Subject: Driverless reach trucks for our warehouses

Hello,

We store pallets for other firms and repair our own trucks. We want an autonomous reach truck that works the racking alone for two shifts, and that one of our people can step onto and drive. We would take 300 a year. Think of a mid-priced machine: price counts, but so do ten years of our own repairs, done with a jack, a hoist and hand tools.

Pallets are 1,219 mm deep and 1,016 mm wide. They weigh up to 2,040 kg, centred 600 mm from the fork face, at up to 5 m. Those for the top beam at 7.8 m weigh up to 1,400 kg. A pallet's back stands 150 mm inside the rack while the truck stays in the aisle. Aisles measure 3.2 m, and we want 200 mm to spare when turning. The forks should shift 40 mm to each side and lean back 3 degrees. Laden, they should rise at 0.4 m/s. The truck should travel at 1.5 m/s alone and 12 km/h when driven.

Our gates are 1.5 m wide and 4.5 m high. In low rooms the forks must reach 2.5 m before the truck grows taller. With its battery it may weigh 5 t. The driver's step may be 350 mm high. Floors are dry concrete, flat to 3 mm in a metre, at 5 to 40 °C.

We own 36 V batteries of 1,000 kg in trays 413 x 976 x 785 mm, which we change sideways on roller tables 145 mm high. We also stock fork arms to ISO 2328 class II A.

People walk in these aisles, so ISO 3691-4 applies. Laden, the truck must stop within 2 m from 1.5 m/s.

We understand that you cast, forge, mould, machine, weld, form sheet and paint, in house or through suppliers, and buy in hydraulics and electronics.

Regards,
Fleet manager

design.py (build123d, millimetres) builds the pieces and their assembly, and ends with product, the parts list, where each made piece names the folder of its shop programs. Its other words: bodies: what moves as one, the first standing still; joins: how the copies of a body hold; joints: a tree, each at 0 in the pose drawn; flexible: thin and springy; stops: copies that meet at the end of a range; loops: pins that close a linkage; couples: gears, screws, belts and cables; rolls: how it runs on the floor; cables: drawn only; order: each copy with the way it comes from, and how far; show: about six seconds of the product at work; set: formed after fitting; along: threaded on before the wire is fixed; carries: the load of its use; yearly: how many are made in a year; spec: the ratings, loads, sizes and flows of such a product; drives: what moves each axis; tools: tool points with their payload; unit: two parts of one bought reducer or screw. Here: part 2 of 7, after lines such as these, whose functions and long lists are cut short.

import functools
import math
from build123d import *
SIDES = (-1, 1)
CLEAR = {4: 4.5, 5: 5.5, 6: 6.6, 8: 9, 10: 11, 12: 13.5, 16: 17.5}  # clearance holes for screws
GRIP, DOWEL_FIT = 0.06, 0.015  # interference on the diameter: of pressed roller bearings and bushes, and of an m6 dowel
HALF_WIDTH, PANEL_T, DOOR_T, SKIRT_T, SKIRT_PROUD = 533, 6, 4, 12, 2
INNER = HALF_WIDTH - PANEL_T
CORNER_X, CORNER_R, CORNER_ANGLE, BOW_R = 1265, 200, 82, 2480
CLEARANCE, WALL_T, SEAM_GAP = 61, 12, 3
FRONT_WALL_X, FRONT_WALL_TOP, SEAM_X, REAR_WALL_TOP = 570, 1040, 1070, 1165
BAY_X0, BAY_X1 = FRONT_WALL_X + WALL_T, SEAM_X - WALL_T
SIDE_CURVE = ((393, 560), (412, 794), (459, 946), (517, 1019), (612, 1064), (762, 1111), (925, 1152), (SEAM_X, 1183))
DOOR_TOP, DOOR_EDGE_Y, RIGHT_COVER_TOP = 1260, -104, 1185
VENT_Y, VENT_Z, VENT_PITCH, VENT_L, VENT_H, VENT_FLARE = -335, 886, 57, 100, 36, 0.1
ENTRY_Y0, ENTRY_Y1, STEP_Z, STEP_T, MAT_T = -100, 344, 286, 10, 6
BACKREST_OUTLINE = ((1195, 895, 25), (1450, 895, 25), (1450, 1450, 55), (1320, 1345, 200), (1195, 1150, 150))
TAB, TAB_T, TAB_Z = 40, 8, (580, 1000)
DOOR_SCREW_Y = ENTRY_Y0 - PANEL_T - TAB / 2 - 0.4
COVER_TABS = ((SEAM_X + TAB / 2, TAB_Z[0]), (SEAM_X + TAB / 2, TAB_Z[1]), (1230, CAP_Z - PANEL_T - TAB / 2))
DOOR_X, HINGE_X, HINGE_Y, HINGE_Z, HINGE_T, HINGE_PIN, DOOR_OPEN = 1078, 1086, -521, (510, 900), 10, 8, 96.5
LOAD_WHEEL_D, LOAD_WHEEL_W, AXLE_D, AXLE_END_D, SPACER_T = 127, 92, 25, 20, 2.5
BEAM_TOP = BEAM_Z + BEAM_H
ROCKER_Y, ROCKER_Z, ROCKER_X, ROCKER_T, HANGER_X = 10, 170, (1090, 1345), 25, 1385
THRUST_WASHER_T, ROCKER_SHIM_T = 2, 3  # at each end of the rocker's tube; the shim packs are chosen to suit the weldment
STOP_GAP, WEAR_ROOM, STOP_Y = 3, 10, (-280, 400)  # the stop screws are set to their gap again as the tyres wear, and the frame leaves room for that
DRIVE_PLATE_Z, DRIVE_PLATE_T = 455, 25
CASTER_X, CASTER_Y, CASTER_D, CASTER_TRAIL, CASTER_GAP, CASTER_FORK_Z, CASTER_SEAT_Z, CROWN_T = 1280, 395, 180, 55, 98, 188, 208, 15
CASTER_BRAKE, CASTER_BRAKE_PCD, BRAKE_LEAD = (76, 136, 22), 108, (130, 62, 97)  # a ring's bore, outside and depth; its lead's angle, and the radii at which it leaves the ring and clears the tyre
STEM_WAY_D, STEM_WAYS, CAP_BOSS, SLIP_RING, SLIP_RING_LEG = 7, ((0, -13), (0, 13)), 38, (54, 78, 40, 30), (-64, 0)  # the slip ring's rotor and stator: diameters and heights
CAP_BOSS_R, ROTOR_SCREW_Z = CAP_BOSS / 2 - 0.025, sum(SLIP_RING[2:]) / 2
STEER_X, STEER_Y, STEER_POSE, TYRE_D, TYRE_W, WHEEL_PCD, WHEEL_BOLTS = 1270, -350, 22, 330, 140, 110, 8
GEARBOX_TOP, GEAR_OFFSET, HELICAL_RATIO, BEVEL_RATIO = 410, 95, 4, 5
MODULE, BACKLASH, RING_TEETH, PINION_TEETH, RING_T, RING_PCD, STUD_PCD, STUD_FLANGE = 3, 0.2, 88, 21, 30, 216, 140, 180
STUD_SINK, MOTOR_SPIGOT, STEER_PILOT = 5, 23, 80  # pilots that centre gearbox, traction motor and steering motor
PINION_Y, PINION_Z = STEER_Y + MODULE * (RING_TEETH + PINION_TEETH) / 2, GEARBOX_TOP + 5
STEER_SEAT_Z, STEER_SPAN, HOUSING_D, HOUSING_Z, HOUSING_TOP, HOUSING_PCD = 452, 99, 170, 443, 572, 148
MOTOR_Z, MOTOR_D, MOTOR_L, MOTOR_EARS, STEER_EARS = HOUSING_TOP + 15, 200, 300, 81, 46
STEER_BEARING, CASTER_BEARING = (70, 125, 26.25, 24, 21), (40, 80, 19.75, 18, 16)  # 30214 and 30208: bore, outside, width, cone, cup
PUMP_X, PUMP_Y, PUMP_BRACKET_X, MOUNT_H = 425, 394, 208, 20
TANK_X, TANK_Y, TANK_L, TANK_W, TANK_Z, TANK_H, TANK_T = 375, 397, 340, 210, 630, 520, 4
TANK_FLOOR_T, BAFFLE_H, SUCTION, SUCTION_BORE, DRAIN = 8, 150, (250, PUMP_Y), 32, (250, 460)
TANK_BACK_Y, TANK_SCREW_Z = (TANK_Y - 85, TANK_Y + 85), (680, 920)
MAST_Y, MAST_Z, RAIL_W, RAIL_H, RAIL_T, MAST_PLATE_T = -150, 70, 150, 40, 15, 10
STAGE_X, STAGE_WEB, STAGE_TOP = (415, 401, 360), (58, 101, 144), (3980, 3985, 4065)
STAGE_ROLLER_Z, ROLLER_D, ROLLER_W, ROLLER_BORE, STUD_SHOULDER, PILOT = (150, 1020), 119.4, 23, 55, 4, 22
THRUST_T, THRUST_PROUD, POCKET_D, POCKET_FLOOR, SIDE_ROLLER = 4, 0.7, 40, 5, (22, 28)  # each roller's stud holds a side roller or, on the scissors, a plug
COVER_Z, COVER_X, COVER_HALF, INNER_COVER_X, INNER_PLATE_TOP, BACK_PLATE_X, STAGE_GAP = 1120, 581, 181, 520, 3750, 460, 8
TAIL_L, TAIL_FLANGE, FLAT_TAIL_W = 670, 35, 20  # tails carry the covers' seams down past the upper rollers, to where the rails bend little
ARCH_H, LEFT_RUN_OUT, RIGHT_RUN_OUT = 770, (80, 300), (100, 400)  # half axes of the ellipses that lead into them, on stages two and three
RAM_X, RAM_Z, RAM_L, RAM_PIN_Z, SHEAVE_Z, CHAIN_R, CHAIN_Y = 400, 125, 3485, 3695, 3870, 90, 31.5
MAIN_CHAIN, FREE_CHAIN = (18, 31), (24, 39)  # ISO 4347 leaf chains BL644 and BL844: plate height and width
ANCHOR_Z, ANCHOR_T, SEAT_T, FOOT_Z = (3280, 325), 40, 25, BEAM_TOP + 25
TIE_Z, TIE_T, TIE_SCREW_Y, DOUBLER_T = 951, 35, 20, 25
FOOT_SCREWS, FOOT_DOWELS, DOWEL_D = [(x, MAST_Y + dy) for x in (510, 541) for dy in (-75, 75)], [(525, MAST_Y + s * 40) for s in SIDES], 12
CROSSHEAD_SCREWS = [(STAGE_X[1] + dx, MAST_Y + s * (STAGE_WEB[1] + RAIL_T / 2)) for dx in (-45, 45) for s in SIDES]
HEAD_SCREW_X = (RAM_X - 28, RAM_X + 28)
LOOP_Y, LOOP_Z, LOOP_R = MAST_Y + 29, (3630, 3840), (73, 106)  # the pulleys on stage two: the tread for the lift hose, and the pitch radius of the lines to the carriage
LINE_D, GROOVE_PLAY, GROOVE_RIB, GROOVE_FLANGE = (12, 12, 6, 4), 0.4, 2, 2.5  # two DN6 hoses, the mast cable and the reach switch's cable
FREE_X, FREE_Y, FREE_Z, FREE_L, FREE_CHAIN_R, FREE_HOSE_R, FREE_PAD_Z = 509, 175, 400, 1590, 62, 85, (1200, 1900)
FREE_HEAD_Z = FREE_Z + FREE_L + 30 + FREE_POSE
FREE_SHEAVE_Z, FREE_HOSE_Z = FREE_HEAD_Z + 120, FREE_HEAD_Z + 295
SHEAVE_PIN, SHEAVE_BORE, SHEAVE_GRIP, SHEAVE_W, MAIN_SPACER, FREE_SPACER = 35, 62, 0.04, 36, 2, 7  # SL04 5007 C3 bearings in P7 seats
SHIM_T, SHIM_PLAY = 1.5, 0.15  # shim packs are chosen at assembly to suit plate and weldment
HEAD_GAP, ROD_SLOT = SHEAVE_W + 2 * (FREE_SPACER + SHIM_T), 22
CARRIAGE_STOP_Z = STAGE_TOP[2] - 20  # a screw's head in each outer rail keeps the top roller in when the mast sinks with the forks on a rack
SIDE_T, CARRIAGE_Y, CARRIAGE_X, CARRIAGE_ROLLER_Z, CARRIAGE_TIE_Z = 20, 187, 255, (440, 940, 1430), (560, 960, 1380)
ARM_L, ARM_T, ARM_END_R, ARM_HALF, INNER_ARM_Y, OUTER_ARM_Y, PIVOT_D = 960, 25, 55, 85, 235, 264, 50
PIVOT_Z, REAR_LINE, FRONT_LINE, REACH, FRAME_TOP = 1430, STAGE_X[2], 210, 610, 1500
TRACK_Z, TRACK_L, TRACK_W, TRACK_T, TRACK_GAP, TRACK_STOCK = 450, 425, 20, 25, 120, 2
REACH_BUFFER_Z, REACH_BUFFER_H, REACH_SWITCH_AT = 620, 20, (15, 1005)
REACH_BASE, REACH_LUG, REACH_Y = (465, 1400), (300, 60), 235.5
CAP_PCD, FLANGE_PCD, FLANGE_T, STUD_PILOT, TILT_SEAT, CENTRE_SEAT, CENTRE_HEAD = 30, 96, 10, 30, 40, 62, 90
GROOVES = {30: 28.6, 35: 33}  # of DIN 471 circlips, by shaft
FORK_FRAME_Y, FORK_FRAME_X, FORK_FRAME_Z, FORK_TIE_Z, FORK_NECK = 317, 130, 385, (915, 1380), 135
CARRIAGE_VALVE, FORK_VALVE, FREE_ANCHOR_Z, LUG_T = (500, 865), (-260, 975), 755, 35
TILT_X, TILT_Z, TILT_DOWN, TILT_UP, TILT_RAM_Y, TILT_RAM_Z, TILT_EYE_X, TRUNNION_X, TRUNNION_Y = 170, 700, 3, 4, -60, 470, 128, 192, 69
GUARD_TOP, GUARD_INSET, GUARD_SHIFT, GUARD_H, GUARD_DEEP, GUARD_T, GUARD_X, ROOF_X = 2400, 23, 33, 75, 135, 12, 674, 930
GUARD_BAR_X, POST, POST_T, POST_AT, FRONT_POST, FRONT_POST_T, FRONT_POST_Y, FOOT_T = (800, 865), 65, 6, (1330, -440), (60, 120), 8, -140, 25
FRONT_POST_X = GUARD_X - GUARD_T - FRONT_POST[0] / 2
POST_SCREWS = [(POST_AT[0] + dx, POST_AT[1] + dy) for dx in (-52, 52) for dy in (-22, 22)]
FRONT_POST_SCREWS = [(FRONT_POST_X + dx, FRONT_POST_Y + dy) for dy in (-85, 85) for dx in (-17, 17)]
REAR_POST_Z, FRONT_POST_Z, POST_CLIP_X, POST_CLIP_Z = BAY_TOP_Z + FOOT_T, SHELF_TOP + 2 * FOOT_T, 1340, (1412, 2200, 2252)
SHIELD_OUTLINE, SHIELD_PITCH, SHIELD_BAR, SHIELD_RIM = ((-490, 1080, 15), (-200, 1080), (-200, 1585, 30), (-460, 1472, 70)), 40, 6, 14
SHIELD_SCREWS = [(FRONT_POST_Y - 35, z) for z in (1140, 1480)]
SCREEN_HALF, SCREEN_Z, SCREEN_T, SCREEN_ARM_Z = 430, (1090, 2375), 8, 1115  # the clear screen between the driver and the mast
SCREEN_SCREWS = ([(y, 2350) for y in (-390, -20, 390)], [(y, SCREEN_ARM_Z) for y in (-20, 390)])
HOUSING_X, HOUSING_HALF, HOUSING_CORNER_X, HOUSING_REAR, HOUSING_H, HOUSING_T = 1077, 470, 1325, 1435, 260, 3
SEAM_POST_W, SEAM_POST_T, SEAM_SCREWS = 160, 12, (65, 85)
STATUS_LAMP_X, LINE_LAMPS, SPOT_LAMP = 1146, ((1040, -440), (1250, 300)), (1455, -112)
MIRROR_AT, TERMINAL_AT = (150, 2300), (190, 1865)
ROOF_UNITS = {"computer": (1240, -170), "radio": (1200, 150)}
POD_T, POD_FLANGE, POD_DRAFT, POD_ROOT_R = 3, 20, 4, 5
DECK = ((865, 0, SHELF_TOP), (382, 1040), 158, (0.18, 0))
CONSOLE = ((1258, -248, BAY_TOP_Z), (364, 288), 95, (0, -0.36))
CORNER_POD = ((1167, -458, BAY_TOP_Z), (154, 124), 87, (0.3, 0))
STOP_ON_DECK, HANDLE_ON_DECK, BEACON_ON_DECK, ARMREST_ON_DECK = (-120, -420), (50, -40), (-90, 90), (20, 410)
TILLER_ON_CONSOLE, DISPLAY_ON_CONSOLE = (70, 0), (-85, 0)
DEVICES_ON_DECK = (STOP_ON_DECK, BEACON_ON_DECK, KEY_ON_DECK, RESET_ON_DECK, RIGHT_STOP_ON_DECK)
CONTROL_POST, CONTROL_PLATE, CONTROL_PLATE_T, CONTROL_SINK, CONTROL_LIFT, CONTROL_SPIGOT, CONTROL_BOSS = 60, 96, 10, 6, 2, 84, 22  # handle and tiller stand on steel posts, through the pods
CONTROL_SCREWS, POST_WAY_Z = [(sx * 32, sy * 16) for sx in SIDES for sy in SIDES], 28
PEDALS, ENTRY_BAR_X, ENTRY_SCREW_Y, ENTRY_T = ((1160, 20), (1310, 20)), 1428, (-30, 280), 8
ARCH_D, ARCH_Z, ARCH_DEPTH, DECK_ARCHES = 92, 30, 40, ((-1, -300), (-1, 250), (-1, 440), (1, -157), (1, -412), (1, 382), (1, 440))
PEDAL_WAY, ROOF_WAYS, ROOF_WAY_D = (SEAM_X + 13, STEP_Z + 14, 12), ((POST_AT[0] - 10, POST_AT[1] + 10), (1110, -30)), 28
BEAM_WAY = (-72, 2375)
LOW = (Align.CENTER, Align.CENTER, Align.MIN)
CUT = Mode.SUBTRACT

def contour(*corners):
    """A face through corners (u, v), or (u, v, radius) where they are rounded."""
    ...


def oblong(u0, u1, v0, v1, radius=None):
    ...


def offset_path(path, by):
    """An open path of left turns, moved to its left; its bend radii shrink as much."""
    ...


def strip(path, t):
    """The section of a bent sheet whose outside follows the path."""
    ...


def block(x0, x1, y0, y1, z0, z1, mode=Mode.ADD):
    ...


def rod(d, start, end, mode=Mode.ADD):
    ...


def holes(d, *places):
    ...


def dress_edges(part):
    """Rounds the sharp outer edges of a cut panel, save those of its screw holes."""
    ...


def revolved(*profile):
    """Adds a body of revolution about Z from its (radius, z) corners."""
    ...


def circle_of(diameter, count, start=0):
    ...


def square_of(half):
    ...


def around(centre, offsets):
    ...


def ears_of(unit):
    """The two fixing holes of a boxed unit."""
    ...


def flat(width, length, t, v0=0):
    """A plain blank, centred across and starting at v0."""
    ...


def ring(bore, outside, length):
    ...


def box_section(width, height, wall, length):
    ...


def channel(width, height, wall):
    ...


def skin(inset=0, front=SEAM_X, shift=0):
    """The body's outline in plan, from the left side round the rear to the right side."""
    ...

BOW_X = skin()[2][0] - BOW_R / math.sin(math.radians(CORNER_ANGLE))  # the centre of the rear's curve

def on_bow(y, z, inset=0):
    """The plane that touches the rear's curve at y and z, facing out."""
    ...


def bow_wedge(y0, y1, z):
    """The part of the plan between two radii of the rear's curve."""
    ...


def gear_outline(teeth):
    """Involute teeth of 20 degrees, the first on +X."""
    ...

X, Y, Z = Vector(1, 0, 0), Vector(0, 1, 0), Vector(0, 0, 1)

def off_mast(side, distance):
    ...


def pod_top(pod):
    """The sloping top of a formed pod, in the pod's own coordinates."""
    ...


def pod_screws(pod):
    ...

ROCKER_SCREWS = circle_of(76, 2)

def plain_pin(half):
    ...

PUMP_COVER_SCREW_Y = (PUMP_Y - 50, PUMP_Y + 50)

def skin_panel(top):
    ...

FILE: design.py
def vent_section(out):
    """The left end of a vent lies in the corner and flares with it."""
    with BuildSketch() as section:
        with Locations((-VENT_FLARE * out, 0)):
            Ellipse(VENT_L / 2 + VENT_FLARE * out, VENT_H / 2)
    return section.sketch


def make_door(dressed=True):
    with BuildPart() as door:
        skin_panel(DOOR_TOP)
        block(0, 1400, 0, 600, 0, 1400, CUT)
        block(0, DOOR_X, -600, 0, 0, 1400, CUT)
        extrude(bow_wedge(DOOR_EDGE_Y, 600, 0), 1400, mode=CUT)
        shoulder = contour((SEAM_X, SIDE_CURVE[-1][1]), (1130, 1188, 90), (1222, DOOR_TOP + 0.5, 110), (CORNER_X, DOOR_TOP + 0.5), (CORNER_X, 1300), (SEAM_X, 1300))
        extrude(Plane.XZ.offset(500) * shoulder, 50, mode=CUT)
        slope = contour((-385, DOOR_TOP + 0.5), (-342, DOOR_TOP + 0.5, 120), (DOOR_EDGE_Y + 10, 1092, 35), (DOOR_EDGE_Y + 10, 1050), (0, 1050), (0, 1300), (-385, 1300))
        extrude(on_bow(0, 0, 100).rotated((0, 0, -5)) * slope, 160, mode=CUT)
        for k in (-1, 0, 1):
            loft([on_bow(VENT_Y, VENT_Z + k * VENT_PITCH).offset(out) * vent_section(out) for out in (-12, 4)], mode=CUT)
        with BuildSketch(*(on_bow(DOOR_SCREW_Y, z) for z in TAB_Z)):
            Circle(CLEAR[8] / 2)
        extrude(amount=15, both=True, mode=CUT)
        if dressed:
            dress_edges(door.part)
    return door.part


def make_right_cover(dressed=True):
    with BuildPart() as cover:
        skin_panel(RIGHT_COVER_TOP)
        block(0, 1400, -600, 0, 0, 1400, CUT)
        extrude(bow_wedge(-600, ENTRY_Y1, 0), 1400, mode=CUT)
        for x, z in COVER_TABS:
            rod(CLEAR[8], (x, INNER, z), (x, HALF_WIDTH + 1, z), CUT)
        if dressed:
            dress_edges(cover.part)
    return cover.part


def make_pump_cover():
    front, half = PUMP_BRACKET_X - HOUSING_T, 110
    with BuildPart() as cover:
        path = [(370, PUMP_Y + half), (front, PUMP_Y + half, 8), (front, PUMP_Y - half, 8), (480, PUMP_Y - half)]
        extrude(Plane.XY.offset(BEAM_TOP - 15) * strip(path, HOUSING_T), TANK_Z - TANK_FLOOR_T - BEAM_TOP + 11)
        for y in PUMP_COVER_SCREW_Y:
            rod(CLEAR[6], (front, y, BEAM_TOP + WALL_T / 2), (PUMP_BRACKET_X, y, BEAM_TOP + WALL_T / 2), CUT)
        with BuildSketch(Plane.YZ.offset(front)):
            with Locations((PUMP_Y, 540)), GridLocations(0, 20, 1, 5):
                SlotOverall(130, 8)
        extrude(amount=HOUSING_T, mode=CUT)
    return cover.part


@functools.cache
def pod_body(pod, wall):
    """What lies under the outer face of a formed pod and its flange or, with a wall, under the inner face."""
    length, width = (size - 2 * (POD_FLANGE + wall) for size in pod[1])
    with BuildPart() as body:
        extrude(oblong(-length / 2, length / 2, -width / 2, width / 2, 36 - wall), 230, taper=POD_DRAFT)
        split(bisect_by=pod_top(pod).offset(-wall), keep=Keep.BOTTOM)
        fillet(body.faces().sort_by(Axis.Z)[-1].edges(), 16 - wall)
        with Locations((0, 0, -20)):
            Box(pod[1][0] + 120, pod[1][1] + 120, 20 + POD_T - wall, align=LOW)
        fillet(body.faces().filter_by(Plane.XY).sort_by(Axis.Z)[1].inner_wires()[0].edges(), POD_ROOT_R + wall)
    return body.part


def formed_pod(pod, top_holes=(), arches=()):
    with BuildPart() as shell:
        add(pod_body(pod, 0))
        add(pod_body(pod, POD_T), mode=CUT)
        Box(*pod[1], 500, mode=Mode.INTERSECT)
        holes(CLEAR[5], *pod_screws(pod))
        for place, d in top_holes:
            rod(d, pod_top(pod).from_local_coords((*place, 1)), pod_top(pod).from_local_coords((*place, -POD_T - 1)), CUT)
        for side, y in arches:
            rod(ARCH_D, (side * pod[1][0] / 2, y, ARCH_Z), (side * (pod[1][0] / 2 - ARCH_DEPTH), y, ARCH_Z), CUT)
    return shell.part


CONTROL_HOLE = CONTROL_SPIGOT + 4


def make_deck():  # its arches are open below, so that it lifts off the cables, and they let the heat out
    return formed_pod(DECK, [*((place, 22.3) for place in DEVICES_ON_DECK), (HANDLE_ON_DECK, CONTROL_HOLE)], DECK_ARCHES)


def make_console():
    return formed_pod(CONSOLE, [(TILLER_ON_CONSOLE, CONTROL_HOLE), (DISPLAY_ON_CONSOLE, 22.3)])


def make_corner_pod():
    return formed_pod(CORNER_POD)


def post_top(pod, place):
    """The mitred top of the post under a control, in the pod's own coordinates."""
    return pod_top(pod).from_local_coords((*place, -CONTROL_SINK - CONTROL_PLATE_T))


def control_post(pod, place):
    with BuildPart() as post:
        add(box_section(CONTROL_POST, CONTROL_POST, POST_T, 2 * pod[2]))
        split(bisect_by=Plane((0, 0, post_top(pod, place).Z), z_dir=pod_top(pod).z_dir), keep=Keep.BOTTOM)
        rod(ROOF_WAY_D, (-CONTROL_POST / 2, 0, POST_WAY_Z), (0, 0, POST_WAY_Z), CUT)
    return post.part


def make_handle_post():
    return control_post(DECK, HANDLE_ON_DECK)


def make_tiller_post():
    return control_post(CONSOLE, TILLER_ON_CONSOLE)


def make_control_plate():  # its bore centres a control, and four screws keep that from turning
    with BuildPart() as plate:
        extrude(oblong(-CONTROL_PLATE / 2, CONTROL_PLATE / 2, -CONTROL_PLATE / 2, CONTROL_PLATE / 2, 12), CONTROL_PLATE_T)
        Hole(CONTROL_BOSS / 2 + 0.25)
        holes(6, *CONTROL_SCREWS)
    return plate.part


def cushion(outline, height, edge):
    with BuildPart() as pad:
        extrude(outline, height, taper=3)
        fillet(pad.faces().sort_by(Axis.Z)[-1].edges(), edge)
    return pad.part


def make_backrest():
    return cushion(contour(*BACKREST_OUTLINE), 45, 18)


def make_armrest():
    return cushion(oblong(-120, 120, -65, 65, 45), 75, 30)


def make_floor_mat():
    with BuildPart() as mat:
        extrude(oblong(SEAM_X + 8, ENTRY_BAR_X - 46, ENTRY_Y0 + 8, ENTRY_Y1 - 8, 15), MAT_T)
        for x, y in PEDALS:
            extrude(oblong(x - 58, x + 58, y - 83, y + 83, 12), MAT_T, mode=CUT)
        block(PEDALS[1][0], ENTRY_BAR_X, PEDALS[1][1] - 5, PEDALS[1][1] + 5, 0, MAT_T, CUT)  # takes the entry switch's lead
    return mat.part


def entry_blank():
    extrude(oblong(ENTRY_BAR_X - 42, ENTRY_BAR_X + 30, ENTRY_Y0 + 25, ENTRY_Y1 - 35, 18), ENTRY_T)
    holes(CLEAR[10], *((ENTRY_BAR_X, y) for y in ENTRY_SCREW_Y))


def make_entry_bar():  # a foot on it presses the switch mat under it; it slides on its screws' shoulders, and that travel is left out
    with BuildPart() as bar:
        entry_blank()
    return bar.part


# Undercarriage, caster and steering

ROCKER_TOP, RISER = STEP_Z - STEP_T - WEAR_ROOM, (-178, -120)
ROCKER_END = ROCKER_SHIM_T + THRUST_WASHER_T
ROCKER_L, ROCKER_D, CASTER_HOUSING_D, COLLAR = HANGER_X - SEAM_X - 2 * ROCKER_END, 80, 104, 4


def make_rocker_plate():
    with BuildPart() as plate:
        extrude(contour((RISER[0], DRIVE_PLATE_Z), (RISER[0], 90, 40), (150, 90, 40), (290, 212, 30), (450, 212), (450, ROCKER_TOP), (RISER[1], ROCKER_TOP, 14), (RISER[1], DRIVE_PLATE_Z)), ROCKER_T)
        holes(ROCKER_D + 0.5, (ROCKER_Y, ROCKER_Z))
    return plate.part


def make_rocker_web():  # makes a channel of the two risers
    with BuildPart() as web:
        extrude(oblong(ROCKER_X[0] + ROCKER_T, ROCKER_X[1], 150, DRIVE_PLATE_Z), SIDE_T)
    return web.part


def make_rocker_gusset():  # as wide as the gearbox's swing allows
    with BuildPart() as gusset:
        extrude(contour((RISER[1], 130), (RISER[1] - 30, 130), (-196, 230, 40), (-196, GEARBOX_TOP + 5, 25), (-250, DRIVE_PLATE_Z - 12), (-250, DRIVE_PLATE_Z), (RISER[1], DRIVE_PLATE_Z)), ROCKER_T)
    return gusset.part


def make_rocker_tube():
    with BuildPart() as tube:
        r, front, rear = ROCKER_D / 2, ROCKER_X[0] + ROCKER_T - SEAM_X - ROCKER_END, ROCKER_X[1] - SEAM_X - ROCKER_END
        revolved((28.5, 0), (r - 1, 0), (r, 1), (r, front), (r + COLLAR, front), (r + COLLAR, rear), (r, rear), (r, ROCKER_L - 1), (r - 1, ROCKER_L), (28.5, ROCKER_L),
                 (27.5, ROCKER_L - 1), (27.5, ROCKER_L - 40), (26, ROCKER_L - 40), (26, 40), (27.5, 40), (27.5, 1))
    return tube.part


ROCKER_SHAFT_L = HANGER_X + SIDE_T - BAY_X1


def make_rocker_shaft():
    with BuildPart() as shaft:
        revolved((0, -10), (49, -10), (50, -9), (50, 0), (24.97, 0), (24.97, ROCKER_SHAFT_L - 2), (22.97, ROCKER_SHAFT_L), (0, ROCKER_SHAFT_L))
        holes(CLEAR[10], *ROCKER_SCREWS)
    return shaft.part


def make_drive_plate():
    edge, rear = ENTRY_Y0 - PANEL_T - WEAR_ROOM, ROCKER_X[1] + 2 * ROCKER_T
    with BuildPart() as plate:
        extrude(contour((ROCKER_X[0], edge), (ROCKER_X[0], -325, 40), (1200, -465, 50), (1335, -465, 50), (rear, -390, 50), (rear, edge)), DRIVE_PLATE_T)
        holes(HOUSING_D + 0.5, (STEER_X, STEER_Y))
        holes(STEER_PILOT, (STEER_X, PINION_Y))
        holes(8, *around((STEER_X, PINION_Y), square_of(STEER_EARS)))
    return plate.part


def make_caster_plate():
    with BuildPart() as plate:
        extrude(oblong(ROCKER_X[0] + ROCKER_T, ROCKER_X[1], CASTER_Y - 85, CASTER_Y + 75), ROCKER_T)
        holes(CASTER_HOUSING_D + 0.5, (CASTER_X, CASTER_Y))
        holes(6, *around((CASTER_X, CASTER_Y), [SLIP_RING_LEG]))
    return plate.part


def bearing_housing(bearing, outside, z0, collar, z1, span):
    """A tube with a seat at each end for a pair of taper roller bearings, and a collar that bears under its plate. The seats are ground after welding."""
    seat, waist, r, lower, upper = (bearing[1] - GRIP) / 2, bearing[1] / 2 - 6, outside / 2, bearing[2], span - bearing[2]
    revolved((seat + 1, z0), (r + COLLAR - 1, z0), (r + COLLAR, z0 + 1), (r + COLLAR, collar), (r, collar), (r, z1 - 1),
             (r - 1, z1), (seat + 1, z1), (seat, z1 - 1), (seat, upper), (waist, upper), (waist, lower), (seat, lower), (seat, z0 + 1))


CASTER_SPAN = 62


def make_caster_housing():
    with BuildPart() as housing:
        bearing_housing(CASTER_BEARING, CASTER_HOUSING_D, 3, ROCKER_TOP - ROCKER_T - CASTER_SEAT_Z, CASTER_SPAN - 2, CASTER_SPAN)
    return housing.part


def make_steer_housing():
    top = HOUSING_TOP - STEER_SEAT_Z
    with BuildPart() as housing:
        bearing_housing(STEER_BEARING, HOUSING_D, HOUSING_Z - STEER_SEAT_Z, DRIVE_PLATE_Z - STEER_SEAT_Z, top, STEER_SPAN)
        for x, y in circle_of(HOUSING_PCD, 4):
            rod(8, (x, y, top), (x, y, top - 22), CUT)
    return housing.part


def make_caster_stem():
    with BuildPart() as stem:
        revolved((0, -17), (18.9, -17), (19.9, -16), (19.9, -5), (27, -5), (27, 0), (19.995, 0), (19.995, CASTER_SPAN - 1.5), (18.995, CASTER_SPAN - 0.5), (0, CASTER_SPAN - 0.5))
        rod(12, (0, 0, CASTER_SPAN), (0, 0, CASTER_SPAN - 32), CUT)
        holes(STEM_WAY_D, *STEM_WAYS)  # take the brakes' leads
    return stem.part


def make_caster_cap():  # its boss carries the slip ring; a shim pack under it sets the bearings, and is left out
    boss, top = CAP_BOSS_R, TAB_T + SLIP_RING[2]
    with BuildPart() as cap:
        revolved((CLEAR[12] / 2, 0), (26, 0), (26, TAB_T), (boss, TAB_T), (boss, top - 1), (boss - 1, top), (CLEAR[12] / 2, top))
        holes(STEM_WAY_D, *STEM_WAYS)
    return cap.part


def make_caster_crown():
    with BuildPart() as crown:
        extrude(oblong(-55, 70, -CASTER_GAP / 2 - SIDE_T, CASTER_GAP / 2 + SIDE_T, 8), CROWN_T)
        Hole(CASTER_BEARING[0] / 2)
    return crown.part


def make_caster_cheek():
    axle_z, (angle, ring_r, tyre_r) = CASTER_D / 2, BRAKE_LEAD
    with BuildPart() as cheek:
        extrude(contour((-45, CASTER_FORK_Z), (-20, axle_z - 35, 30), (125, axle_z - 35, 30), (125, axle_z + 20, 30), (60, CASTER_FORK_Z)), SIDE_T)
        holes(AXLE_D, (CASTER_TRAIL, axle_z))
        holes(CLEAR[10], *around((CASTER_TRAIL, axle_z), circle_of(CASTER_BRAKE_PCD, 2)))
        with BuildSketch():
            with Locations(Pos(CASTER_TRAIL, axle_z) * Rot(0, 0, angle) * Pos((ring_r + tyre_r) / 2, 0)):
                SlotOverall(tyre_r - ring_r + 14, SIDE_T)  # the brake's lead lies in it
        extrude(amount=SIDE_T, mode=CUT)
        rod(8, (CASTER_TRAIL, axle_z - 35, SIDE_T / 2), (CASTER_TRAIL, axle_z, SIDE_T / 2), CUT)
    return cheek.part


def make_wheel_axle():
    return plain_pin(CASTER_GAP / 2 + SIDE_T)


WHEEL_BEARING = (30, 62, 16)  # 6206: bore, outside, width


def make_wheel_spacer():  # pressed into a bearing, so that it goes in with the wheel and leads the axle through
    r, bore, top = WHEEL_BEARING[0] / 2 + 0.0055, AXLE_D / 2 + 0.03, WHEEL_BEARING[2]  # a k5 seat
    with BuildPart() as spacer:
        revolved((bore + 1, top), (r - 0.5, top), (r, top - 0.5), (r, 0), (19, 0), (19, 0.5 - SPACER_T), (18.5, -SPACER_T), (bore + 1, -SPACER_T), (bore, 1 - SPACER_T), (bore, top - 1))
    return spacer.part


CLAMP_PCD = 52


def make_steer_stud():
    face, top, r = GEARBOX_TOP - STEER_SEAT_Z, STEER_SPAN - 0.5, STUD_FLANGE / 2 - 0.06
    with BuildPart() as stud:
        revolved((17, face - STUD_SINK), (r - 1, face - STUD_SINK), (r, face - STUD_SINK + 1), (r, face + 17), (r - 1, face + 18), (45, face + 18), (45, -1), (44, 0), (34.995, 0), (34.995, top - 1), (33.995, top), (17, top))
        holes(CLEAR[12], *circle_of(STUD_PCD, 6, 30))
        for x, y in circle_of(CLAMP_PCD, 4, 45):
            rod(8, (x, y, top), (x, y, top - 22), CUT)
    return stud.part


def make_clamp_ring():  # a shim pack under it sets the bearings, and is left out
    with BuildPart() as clamp:
        add(ring(30, 88, 10))
        holes(CLEAR[8], *circle_of(CLAMP_PCD, 4, 45))
    return clamp.part


def make_ring_gear():
    with BuildPart() as gear:
        extrude(gear_outline(RING_TEETH), RING_T)
        Hole(STUD_FLANGE / 2)
        holes(CLEAR[10], *circle_of(RING_PCD, 6))
    return gear.part


PINION_FACE, PINION_L, PINION_HUB, PINION_BORE, KEY_W, KEYWAY_W, KEYWAY_TO = 30, 50, 52, 30, 8, 8.05, 18.4


def make_steer_pinion():
    with BuildPart() as pinion:
        extrude(gear_outline(PINION_TEETH), PINION_FACE)
        Cylinder(PINION_HUB / 2, PINION_L, align=LOW)
        Hole(PINION_BORE / 2)
        block(0, KEYWAY_TO, -KEYWAY_W / 2, KEYWAY_W / 2, 0, PINION_L, CUT)  # DIN 6885 keyway
        rod(6, (0, 0, 40), (-PINION_HUB, 0, 40), CUT)
    return pinion.part


def make_motor_adapter():
    half = MOTOR_EARS + 15
    with BuildPart() as adapter:
        extrude(oblong(-half, half, -half, half, 15), MOTOR_Z - HOUSING_TOP)
        Hole(STEER_BEARING[1] / 2 + 0.25)  # lets the motor's spigot through to the housing's bore
        holes(CLEAR[8], *circle_of(HOUSING_PCD, 4))
        holes(10, *square_of(MOTOR_EARS))
    return adapter.part


# Oil tank

FILLER_AT, FILTER_AT, LID_PCD, DRAIN_D = (-90, 30), (80, -45), 96, 18
LID_SCREWS = [spot for at in (FILLER_AT, FILTER_AT) for spot in around(at, circle_of(LID_PCD, 2))]


def make_tank_shell():  # two of these are welded edge to edge
    path = [(-TANK_L / 2, 0), (-TANK_L / 2, -TANK_W / 2, 2 * TANK_T), (TANK_L / 2, -TANK_W / 2, 2 * TANK_T), (TANK_L / 2, 0)]
    with BuildPart() as shell:
        extrude(strip(path, TANK_T), TANK_H)
    return shell.part


def tank_end(t):
    extrude(oblong(-TANK_L / 2, TANK_L / 2, -TANK_W / 2, TANK_W / 2, 2 * TANK_T), t)


def make_tank_floor():
    with BuildPart() as floor:
        tank_end(TANK_FLOOR_T)
        for d, (x, y) in ((SUCTION_BORE, SUCTION), (DRAIN_D, DRAIN)):
            holes(d, (x - TANK_X, y - TANK_Y))
    return floor.part


def make_tank_lid():
    with BuildPart() as lid:
        tank_end(PANEL_T)
        holes(72, FILLER_AT, FILTER_AT)
        holes(6, *LID_SCREWS)
    return lid.part


def make_tank_baffle():  # the return oil sheds its air on the way over it; the cut corners let the tank drain
    half = TANK_W / 2 - TANK_T
    with BuildPart() as baffle:
        extrude(contour((15 - half, 0), (half - 15, 0), (half, 15), (half, BAFFLE_H), (-half, BAFFLE_H), (-half, 15)), TANK_T)
    return baffle.part


def make_tank_back():  # two of these hold the tank off the wall, and the pump's lines run down between them
    with BuildPart() as back:
        extrude(oblong(-12.5, 12.5, TANK_SCREW_Z[0] - 30, TANK_SCREW_Z[1] + 30), FRONT_WALL_X - TANK_X - TANK_L / 2)
        holes(8, *((0, z) for z in TANK_SCREW_Z))
    return back.part


# Overhead guard

def guard_path(inset=0):
    left, *rear, right = skin(GUARD_INSET, GUARD_X + 90, GUARD_SHIFT)
    return offset_path([(GUARD_X, left[1] + 60), (*left, 112), *rear, (*right, 112), (GUARD_X, right[1] - 60)], inset)


def make_guard_rim(dressed=True):
    low, deep = GUARD_TOP - GUARD_H, GUARD_TOP - GUARD_DEEP
    with BuildPart() as rim:
        extrude(Plane.XY.offset(deep) * strip(guard_path(), GUARD_T), GUARD_DEEP)
        extrude(Plane.XZ.offset(400) * contour((600, low), (1150, low, 60), (1240, deep - 1), (600, deep - 1)), 150, mode=CUT)
        loft([Plane.YZ.offset(BOW_X + GUARD_SHIFT + BOW_R * k) * contour((-192 * k, deep - 1), (-60 * k, low, 60), (10, low), (10, deep - 1)) for k in (0.97, 1)], mode=CUT)
        block(600, 1600, 0, 600, deep - 1, low, CUT)
        if dressed:
            dress_edges(rim.part)
    return rim.part


def make_guard_front():
    half, low = guard_path()[-1][1], GUARD_TOP - GUARD_H
    with BuildPart() as bar:
        extrude(contour((-half, GUARD_TOP), (-half, low), (-240, low), (-215, 2205, 15), (175, 2205, 15), (200, low), (half, low), (half, GUARD_TOP)), GUARD_T)
        holes(10, MIRROR_AT)
        holes(8, *SCREEN_SCREWS[0])
    return bar.part


def make_guard_bar():
    return flat(2 * (HALF_WIDTH - GUARD_INSET - GUARD_T), 50, GUARD_T, GUARD_TOP - 50)


def make_guard_beam():  # leads a load on the roof into the rear post
    with BuildPart() as beam:
        add(flat(2 * (HALF_WIDTH - GUARD_INSET - GUARD_T), GUARD_H - PANEL_T, FOOT_T, GUARD_TOP - GUARD_H))
        holes(14, BEAM_WAY)
    return beam.part


def make_roof_plate():
    with BuildPart() as roof:
        extrude(contour(*skin(GUARD_INSET + GUARD_T, ROOF_X, GUARD_SHIFT)), PANEL_T)
        holes(6, *(p for unit, at in ROOF_UNITS.items() for p in around(at, ears_of(unit))))
        holes(CLEAR[10], *LINE_LAMPS, SPOT_LAMP)
        holes(ROOF_WAY_D, *ROOF_WAYS)
    return roof.part


def make_rear_post():
    with BuildPart() as post:
        add(box_section(POST, POST, POST_T, GUARD_TOP - PANEL_T - REAR_POST_Z))
        for z in POST_CLIP_Z:
            rod(8, (POST_CLIP_X - POST_AT[0], -POST / 2, z - REAR_POST_Z), (POST_CLIP_X - POST_AT[0], 0, z - REAR_POST_Z), CUT)  # for the screws of the harness's clips
    return post.part


def make_front_post():
    with BuildPart() as post:
        add(box_section(*FRONT_POST, FRONT_POST_T, GUARD_TOP - FRONT_POST_Z))
        for y, z in SHIELD_SCREWS:
            rod(8, (FRONT_POST[0] / 2, y - FRONT_POST_Y, z - FRONT_POST_Z), (0, y - FRONT_POST_Y, z - FRONT_POST_Z), CUT)
    return post.part


def make_mast_shield():  # keeps the driver's hand from the mast; a square mesh, cut from plate
    outline, mesh = contour(*SHIELD_OUTLINE), SHIELD_PITCH - SHIELD_BAR
    field = offset(outline, -SHIELD_RIM)
    with BuildSketch() as grid:
        with Locations((SHIELD_OUTLINE[1][0] - SHIELD_RIM, SHIELD_OUTLINE[1][1] + SHIELD_RIM)), GridLocations(SHIELD_PITCH, SHIELD_PITCH, 7, 12, align=(Align.MAX, Align.MIN)):
            Rectangle(mesh, mesh, align=(Align.MAX, Align.MIN))
        add(field, mode=Mode.INTERSECT)
    with BuildPart() as shield:
        extrude(outline, PANEL_T)
        for y, z in SHIELD_SCREWS:
            extrude(oblong(SHIELD_OUTLINE[1][0] - 12, y + 15, z - 18, z + 18, 10), PANEL_T)
        extrude([opening for opening in grid.faces() if opening.area > 0.3 * mesh ** 2], PANEL_T, dir=Z, mode=CUT)
        holes(CLEAR[8], *SHIELD_SCREWS)
    return shield.part


def make_rear_foot():
    with BuildPart() as foot:
        extrude(oblong(-70, 70, -40, 40, 12), FOOT_T)
        holes(CLEAR[16], *((x - POST_AT[0], y - POST_AT[1]) for x, y in POST_SCREWS))
        Hole(ROOF_WAY_D / 2)
    return foot.part


def make_front_foot():
    with BuildPart() as foot:
        extrude(oblong(-36, 36, -105, 105, 12), FOOT_T)
        holes(CLEAR[16], *((x - FRONT_POST_X, y - FRONT_POST_Y) for x, y in FRONT_POST_SCREWS))
        Hole(14)
    return foot.part


def make_terminal_arm():
    y, z = TERMINAL_AT
    with BuildPart() as arm:
        extrude(contour((FRONT_POST_Y, z - 20), (y - 25, z - 20, 10), (y - 25, z - 68, 10), (y + 25, z - 68, 10), (y + 25, z + 68, 10), (y - 25, z + 68, 10), (y - 25, z + 20, 10), (FRONT_POST_Y, z + 20)), GUARD_T)
        holes(6, *around(TERMINAL_AT, ears_of("terminal")))
    return arm.part


def make_screen_arm():
    with BuildPart() as arm:
        extrude(oblong(FRONT_POST_Y, SCREEN_HALF, SCREEN_ARM_Z - 20, SCREEN_ARM_Z + 20, 8), GUARD_T)
        holes(8, *SCREEN_SCREWS[1])
    return arm.part


def make_mast_screen():  # shuts the driver off from stages, chains and carriage; its holes are wide, so that it can grow with the heat
    with BuildPart() as pane:
        extrude(oblong(-SCREEN_HALF, SCREEN_HALF, *SCREEN_Z, 20), SCREEN_T)
        holes(CLEAR[10], *SCREEN_SCREWS[0], *SCREEN_SCREWS[1])
        holes(CLEAR[12], MIRROR_AT)
        holes(CLEAR[8], *around(TERMINAL_AT, ears_of("terminal")))
    return pane.part


def housing_path():
    return [(HOUSING_X, -0.75), (HOUSING_X, -HOUSING_HALF, 12), (HOUSING_CORNER_X, -HOUSING_HALF, 27), (HOUSING_REAR, -190, 600), (HOUSING_REAR, -0.75)]


def make_housing_wall():
    """One half of the sensor housing; turned over, it is the other half."""
    with BuildPart() as wall:
        extrude(strip(housing_path(), HOUSING_T), HOUSING_H / 2, both=True)
        for s in SIDES:
            rod(CLEAR[6], (HOUSING_X - 1, -SEAM_SCREWS[0], s * SEAM_SCREWS[1]), (HOUSING_REAR + 1, -SEAM_SCREWS[0], s * SEAM_SCREWS[1]), CUT)
        rod(22.3, (STATUS_LAMP_X, -HOUSING_HALF - 1, 0), (STATUS_LAMP_X, 10 - HOUSING_HALF, 0), CUT)
    return wall.part


SEAM_POST_X = (HOUSING_X + HOUSING_T, HOUSING_REAR - HOUSING_T - SEAM_POST_T)
SEAM_HOLES = [(sy * SEAM_SCREWS[0], sz * SEAM_SCREWS[1]) for sy in SIDES for sz in SIDES]
CEILING_CAMERA = (1270, 20)


def make_seam_post():
    with BuildPart() as post:
        Box(SEAM_POST_W, HOUSING_H, SEAM_POST_T, align=LOW)
        holes(6, *SEAM_HOLES)
        rod(6, (0, HOUSING_H / 2, SEAM_POST_T / 2), (0, HOUSING_H / 2 - 20, SEAM_POST_T / 2), CUT)
    return post.part


def make_housing_lid():
    left = housing_path()[1:-1]
    with BuildPart() as lid:
        extrude(contour(*left, *((x, -y, radius) for x, y, radius in left[::-1])), HOUSING_T)
        holes(CLEAR[6], *((x + SEAM_POST_T / 2, 0) for x in SEAM_POST_X))
        holes(22.3, CEILING_CAMERA)
    return lid.part

# Mast

def rail(stage, side=1):
    """A rolled channel; those of the moving stages carry two roller studs."""
    length = STAGE_TOP[stage] - MAST_Z
    with BuildPart() as bar:
        extrude(channel(RAIL_W, RAIL_H, RAIL_T), length)
        for z in STAGE_ROLLER_Z if stage else ():
            x = side * (STAGE_X[stage - 1] - STAGE_X[stage])
            rod(PILOT, (x, 0, z - MAST_Z), (x, RAIL_T, z - MAST_Z), CUT)
        for x, _ in CROSSHEAD_SCREWS[::2] if stage == 1 else ():
            rod(10, (x - STAGE_X[1], RAIL_T / 2, length), (x - STAGE_X[1], RAIL_T / 2, length - 28), CUT)
        if stage == 2:
            rod(16, (0, 0, CARRIAGE_STOP_Z - MAST_Z), (0, RAIL_T, CARRIAGE_STOP_Z - MAST_Z), CUT)
    return bar.part


def make_fixed_rail():
    return rail(0)


def make_left_middle_rail():
    return rail(1, -1)


def make_right_middle_rail():
    return rail(1, 1)


def make_left_outer_rail():
    return rail(2, -1)


def make_right_outer_rail():
    return rail(2, 1)


STAGE_FRONT = [x - RAIL_W / 2 for x in STAGE_X]
STAGE_REAR = [x + RAIL_W / 2 for x in STAGE_X]


def front_plate(stage, top):
    extrude(oblong(-STAGE_WEB[stage], STAGE_WEB[stage], MAST_Z, top), MAST_PLATE_T)
    holes(40, (0, top - 60))  # takes the crane's hook


def make_fixed_front():
    with BuildPart() as plate:
        front_plate(0, INNER_PLATE_TOP)
    return plate.part


def make_fixed_back():
    return flat(2 * STAGE_WEB[0], INNER_PLATE_TOP - 450, MAST_PLATE_T, 450)


def make_middle_front():
    with BuildPart() as plate:
        front_plate(1, INNER_PLATE_TOP)
    return plate.part


def make_outer_front():
    with BuildPart() as plate:
        front_plate(2, STAGE_TOP[2])
        extrude(oblong(-45, 45, 160, 480, 20), MAST_PLATE_T, mode=CUT)  # reaches the chain anchors
    return plate.part


def ram_plate(t, hole):
    with BuildPart() as plate:
        extrude(oblong(STAGE_FRONT[0] + MAST_PLATE_T - RAM_X, BACK_PLATE_X - RAM_X, -STAGE_WEB[0], STAGE_WEB[0]), t)
        Hole(hole / 2)
    return plate.part


def make_ram_seat():
    return ram_plate(SEAT_T, CLEAR[16])


def make_ram_guide():
    return ram_plate(TAB_T, 90.5)


def make_mast_foot():
    half = STAGE_WEB[0] + RAIL_H
    with BuildPart() as foot:
        extrude(contour((STAGE_REAR[0], MAST_Y - half), (FRONT_WALL_X - 8, MAST_Y - half, 8), (FRONT_WALL_X - 8, MAST_Y + half, 8), (STAGE_REAR[0], MAST_Y + half)), SEAT_T)
        holes(CLEAR[16], *FOOT_SCREWS)
        holes(DOWEL_D, *FOOT_DOWELS)
    return foot.part


def make_mast_tie():
    half = [(BACK_PLATE_X + MAST_PLATE_T, STAGE_WEB[0]), (STAGE_REAR[0], STAGE_WEB[0]), (STAGE_REAR[0] + 15, 40, 12), (FRONT_WALL_X, 40)]
    with BuildPart() as tie:
        extrude(contour(*((x, -y, *radius) for x, y, *radius in half), *half[::-1]), TIE_T)
        for s in SIDES:
            rod(16, (FRONT_WALL_X, s * TIE_SCREW_Y, TIE_T / 2), (FRONT_WALL_X - 36, s * TIE_SCREW_Y, TIE_T / 2), CUT)
    return tie.part


def anchor_bar(x0, x1, half, chain_x):
    with BuildPart() as bar:
        extrude(oblong(x0, x1, -half, half), ANCHOR_T)
        holes(CLEAR[12], *((chain_x, s * CHAIN_Y) for s in SIDES))
    return bar.part


def make_fixed_anchor_bar():
    return anchor_bar(BACK_PLATE_X + MAST_PLATE_T, INNER_COVER_X - PANEL_T - STAGE_GAP, 48, RAM_X + CHAIN_R)


def make_outer_anchor_bar():
    return anchor_bar(STAGE_FRONT[2] + MAST_PLATE_T, STAGE_FRONT[1] - 3, 85, RAM_X - CHAIN_R)


def bent_cover(stage, path):
    extrude(Plane.XY.offset(-TAIL_L) * strip(path, PANEL_T), STAGE_TOP[stage] - COVER_Z + TAIL_L)


def run_out(tail, width, height):
    """What is cut from under a cover beside a tail: a quarter ellipse leads from the tail into the lower edge."""
    far = tail + 2 * width
    with BuildSketch() as sketch:
        add(contour((tail, -TAIL_L), (far, -TAIL_L), (far, 0), (tail + width, 0), (tail, -height)))
        with Locations((tail + width, -height)):
            Ellipse(width, height)
    return sketch.sketch


def make_middle_cover():
    half = STAGE_WEB[1] + RAIL_H
    with BuildPart() as cover:
        bent_cover(1, [(STAGE_REAR[1], -half), (INNER_COVER_X, -half, 2 * PANEL_T), (INNER_COVER_X, half, 2 * PANEL_T), (STAGE_REAR[1], half)])
        with BuildSketch(Plane.YZ.offset(INNER_COVER_X)), Locations((0, -TAIL_L)):
            Ellipse(half - TAIL_FLANGE, ARCH_H)
        extrude(amount=-PANEL_T, mode=CUT)
        for z in LOOP_Z:
            rod(PILOT, (INNER_COVER_X, LOOP_Y - MAST_Y, z - COVER_Z), (INNER_COVER_X - PANEL_T, LOOP_Y - MAST_Y, z - COVER_Z), CUT)
    return cover.part


def make_outer_cover():
    path = [(STAGE_REAR[2], -COVER_HALF), (500, -COVER_HALF, 20), (COVER_X, -85, 20), (COVER_X, COVER_HALF, 20), (STAGE_REAR[2], COVER_HALF)]
    knee, corner = (Vector(*bend[:2]) for bend in path[1:3])
    slant, flank = Plane(knee, x_dir=corner - knee, z_dir=(corner - knee).cross(Z)), Plane(Vector(*path[-1]), x_dir=X, z_dir=-Y)
    with BuildPart() as cover:
        bent_cover(2, path)
        extrude(slant * run_out(TAIL_FLANGE, *LEFT_RUN_OUT), -COVER_HALF, mode=CUT)
        extrude(flank * run_out(FLAT_TAIL_W, *RIGHT_RUN_OUT), COVER_HALF - corner.Y, mode=CUT)
    return cover.part


def make_hose_guard():
    with BuildPart() as guard:
        extrude(strip([(COVER_X, -212), (650, -212, 28), (650, 310, 28), (540, 310)], TAB_T), 50)
    return guard.part


def make_ram_bracket():
    with BuildPart() as bracket:
        extrude(oblong(MAST_Y + 80, FREE_Y + 45, -60, 60, 15), WALL_T)
        holes(CLEAR[12], *((FREE_Y + dy, dz) for dy, dz in square_of(25)))
    return bracket.part


def make_crosshead():
    half = STAGE_WEB[1] + RAIL_H - 4
    with BuildPart() as plate:
        extrude(oblong(STAGE_FRONT[1] + 8, STAGE_REAR[1] - 8, MAST_Y - half, MAST_Y + half, 12), SIDE_T)
        holes(CLEAR[10], *CROSSHEAD_SCREWS)
        holes(CLEAR[12], *((x, MAST_Y) for x in HEAD_SCREW_X))
    return plate.part


def make_ram_head():
    with BuildPart() as head:
        extrude(contour((RAM_X - 30, RAM_PIN_Z - 25), (RAM_X + 30, RAM_PIN_Z - 25), (RAM_X + 45, SHEAVE_Z - 60), (RAM_X + 45, STAGE_TOP[1]), (RAM_X - 45, STAGE_TOP[1]), (RAM_X - 45, SHEAVE_Z - 60)), SIDE_T)
        holes(SHEAVE_PIN, (RAM_X, SHEAVE_Z))
        holes(16, (RAM_X, RAM_PIN_Z))
        for x in HEAD_SCREW_X:
            rod(12, (x, STAGE_TOP[1], SIDE_T / 2), (x, STAGE_TOP[1] - 34, SIDE_T / 2), CUT)
    return head.part


STUD_TOP = STUD_SHOULDER + ROLLER_W + THRUST_PROUD - THRUST_T


def make_roller_stud():  # shims behind each roller and in each pocket set the side play, and are left out
    r, pocket, bore = ROLLER_BORE / 2 + 0.01, POCKET_D / 2, 6.5
    with BuildPart() as stud:
        revolved((bore, -10), (PILOT / 2 - 1.1, -10), (PILOT / 2 - 0.1, -9), (PILOT / 2 - 0.1, 0), (32, 0), (32, STUD_SHOULDER), (r, STUD_SHOULDER), (r, STUD_TOP - 1), (r - 1, STUD_TOP),
                 (pocket + 0.5, STUD_TOP), (pocket, STUD_TOP - 0.5), (pocket, POCKET_FLOOR), (bore, POCKET_FLOOR))
    return stud.part


def make_thrust_plug():  # turns with a scissor arm, and keeps its roller's face off the side plate
    r, stem = ROLLER_BORE / 2 - 1.5, POCKET_D / 2 + 0.045
    with BuildPart() as plug:
        revolved((0, 14), (stem - 1, 14), (stem, 13), (stem, 0), (r, 0), (r, 1 - THRUST_T), (r - 1, -THRUST_T), (0, -THRUST_T))
    return plug.part


def grooved_end(z, d=SHEAVE_PIN):
    """A pin's end beyond z, with the groove of a DIN 471 circlip."""
    r, groove = d / 2 - 0.01, GROOVES[d] / 2
    return [(r, z), (groove, z), (groove, z + 1.6), (r, z + 1.6), (r, z + 4.5), (r - 0.5, z + 5), (0, z + 5)]


def sheave_pin(half):
    with BuildPart() as pin:
        revolved(*((r, -z) for r, z in grooved_end(half)[::-1]), *grooved_end(half))
    return pin.part


MAIN_PIN_HALF, FREE_PIN_HALF, LOOP_W = CHAIN_Y + SHEAVE_W / 2, HEAD_GAP / 2 + WALL_T + SHIM_T, 35


def make_main_sheave_pin():
    return sheave_pin(MAIN_PIN_HALF)


def make_free_sheave_pin():
    return sheave_pin(FREE_PIN_HALF)


def make_loop_stud():
    with BuildPart() as stud:
        revolved((0, -5), (PILOT / 2 - 0.6, -5), (PILOT / 2 - 0.1, -4.5), (PILOT / 2 - 0.1, 0), (24, 0), (24, 1.5), (SHEAVE_PIN / 2 - 0.01, 1.5), *grooved_end(LOOP_W + 1.8)[:4],
                 (SHEAVE_PIN / 2 - 0.01, LOOP_W + 5.5), (SHEAVE_PIN / 2 - 0.51, LOOP_W + 6), (0, LOOP_W + 6))
    return stud.part


def pulley(bore, tread, rim, width, flange):
    half = width / 2
    with BuildPart() as wheel:
        revolved((bore / 2 + 0.5, -half), (rim, -half), (rim, flange - half), (tread, flange - half), (tread, half - flange), (rim, half - flange), (rim, half), (bore / 2 + 0.5, half), (bore / 2, half - 0.5), (bore / 2, 0.5 - half))
    return wheel.part


def sheave(radius, chain):
    return pulley(SHEAVE_BORE - SHEAVE_GRIP, radius - chain[0] / 2, radius + 2, chain[1] + 8, 3)


def make_main_sheave():
    return sheave(CHAIN_R, MAIN_CHAIN)


def make_free_sheave():
    return sheave(FREE_CHAIN_R, FREE_CHAIN)


def make_sheave_spacer():
    return ring(SHEAVE_PIN + 0.5, 43, MAIN_SPACER - 0.1)


def make_free_spacer():
    return ring(SHEAVE_PIN + 0.5, 43, FREE_SPACER - 0.1)


def make_loop_pulley():
    return pulley(SHEAVE_PIN + 0.3, LOOP_R[0], LOOP_R[0] + 15, LOOP_W, 8)


GROOVE_STARTS = [GROOVE_FLANGE - LOOP_W / 2 + sum(LINE_D[:k]) + k * (GROOVE_PLAY + GROOVE_RIB) for k in range(len(LINE_D))]
LINE_GROOVES = [(start, start + d + GROOVE_PLAY) for start, d in zip(GROOVE_STARTS, LINE_D)]


def make_line_pulley():  # a groove for each line, all on one pitch radius
    half, bore, rim, back = LOOP_W / 2, SHEAVE_PIN / 2 + 0.15, LOOP_R[1] + 7, LINE_GROOVES[-1][1] + GROOVE_FLANGE
    grooves = [corner for d, (low, high) in zip(LINE_D, LINE_GROOVES) for corner in ((rim, low), (LOOP_R[1] - d / 2, low), (LOOP_R[1] - d / 2, high), (rim, high))]
    with BuildPart() as wheel:
        revolved((bore + 0.5, -half), (rim, -half), *grooves, (rim, back), (26, back), (26, half), (bore, half), (bore, 0.5 - half))
    return wheel.part


def make_free_hose_pulley():  # its rim stands back, to let the reach ram by
    with BuildPart() as wheel:
        add(Pos(0, 0, 4.5) * pulley(SHEAVE_PIN + 0.3, FREE_HOSE_R, FREE_HOSE_R + 12, HEAD_GAP - 11, 3))
        Cylinder(30, HEAD_GAP - 2)
        Hole(SHEAVE_PIN / 2 + 0.15)
    return wheel.part


def make_free_head_base():
    with BuildPart() as base:
        Box(HEAD_GAP, 90, SIDE_T, align=LOW)
        Hole(CLEAR[12] / 2)
    return base.part


def make_free_head_cheek():
    with BuildPart() as cheek:
        extrude(contour((-45, 0), (45, 0), (45, FREE_HOSE_Z - FREE_HEAD_Z + 42, 40), (-45, FREE_HOSE_Z - FREE_HEAD_Z + 42, 40)), WALL_T)
        holes(SHEAVE_PIN, *((0, z - FREE_HEAD_Z) for z in (FREE_SHEAVE_Z, FREE_HOSE_Z)))
    return cheek.part


# Carriage and scissors

CARRIAGE_OUT, FORK_FRAME_OUT = CARRIAGE_Y + SIDE_T, FORK_FRAME_Y + SIDE_T
VALVE_SCREWS = ((-18, -40), (18, 40))


def make_carriage_side():
    rear, tail, bottom = REAR_LINE + 85, 528, CARRIAGE_ROLLER_Z[0] - 85
    with BuildPart() as plate:
        extrude(contour((CARRIAGE_X, bottom, 20), (rear, bottom, 20), (rear, 655, 20), (tail, 675), (tail, 930, 15), (rear, 1010, 40), (rear, 1290, 40), (REACH_BASE[0] + 25, 1360, 30),
                        (REACH_BASE[0] + 25, 1440, 30), (rear - 20, FRAME_TOP, 30), (CARRIAGE_X, FRAME_TOP)), SIDE_T)
        holes(PILOT, REACH_BASE, *((REAR_LINE, z) for z in CARRIAGE_ROLLER_Z))
        holes(8, *around(CARRIAGE_VALVE, VALVE_SCREWS))
    return plate.part


def make_carriage_tie():
    return flat(2 * CARRIAGE_Y, 120, ARM_T)


REACH_BUFFER_Y = [TILT_RAM_Y + s * (TRUNNION_Y + SIDE_T / 2) for s in SIDES]


def make_switch_tie():
    with BuildPart() as tie:
        add(make_carriage_tie())
        holes(6, *around((REACH_SWITCH_AT[0] - MAST_Y, REACH_SWITCH_AT[1] - CARRIAGE_TIE_Z[1]), ears_of("reach switch")))
    return tie.part


def make_buffer_tie():
    with BuildPart() as tie:
        add(make_carriage_tie())
        holes(8, *((y - MAST_Y, REACH_BUFFER_Z - CARRIAGE_TIE_Z[0]) for y in REACH_BUFFER_Y))
    return tie.part


def make_carriage_rib():  # stiffens the top tie against the top studs' pull
    with BuildPart() as rib:
        extrude(contour((CARRIAGE_X, -CARRIAGE_OUT), (CARRIAGE_X, CARRIAGE_OUT), (CARRIAGE_X - 60, CARRIAGE_OUT, 15), (CARRIAGE_X - 60, -CARRIAGE_OUT, 15)), ARM_T)
    return rib.part


def make_stud_doubler():  # spreads a top stud's moment into the side and the tie
    with BuildPart() as doubler:
        extrude(contour((CARRIAGE_X, 1305), (REAR_LINE + 62, 1412, 20), (REAR_LINE + 62, FRAME_TOP), (CARRIAGE_X, FRAME_TOP)), DOUBLER_T)
        holes(STUD_PILOT, (REAR_LINE, PIVOT_Z))
    return doubler.part


def make_track_bar():  # its +X edge is the track, milled after welding
    return flat(TRACK_W, TRACK_L, TRACK_T, -TRACK_L / 2)


def make_chain_lug():
    chain = FREE_Y - FREE_CHAIN_R
    with BuildPart() as lug:
        extrude(contour((off_mast(1, CARRIAGE_OUT), 0), (chain + 18, 0), (chain + 18, -50), (chain - 18, -50), (off_mast(1, CARRIAGE_OUT), -72)), LUG_T)
        rod(CLEAR[16], (chain, 0, LUG_T / 2), (chain, -50, LUG_T / 2), CUT)
    return lug.part


def arm_blank():
    with BuildSketch() as blank:
        add(contour((0, -ARM_END_R), (ARM_L / 2, -ARM_HALF, 600), (ARM_L, -ARM_END_R), (ARM_L, ARM_END_R), (ARM_L / 2, ARM_HALF, 600), (0, ARM_END_R)))
        with Locations((0, 0), (ARM_L, 0)):
            Circle(ARM_END_R)
    return blank.sketch
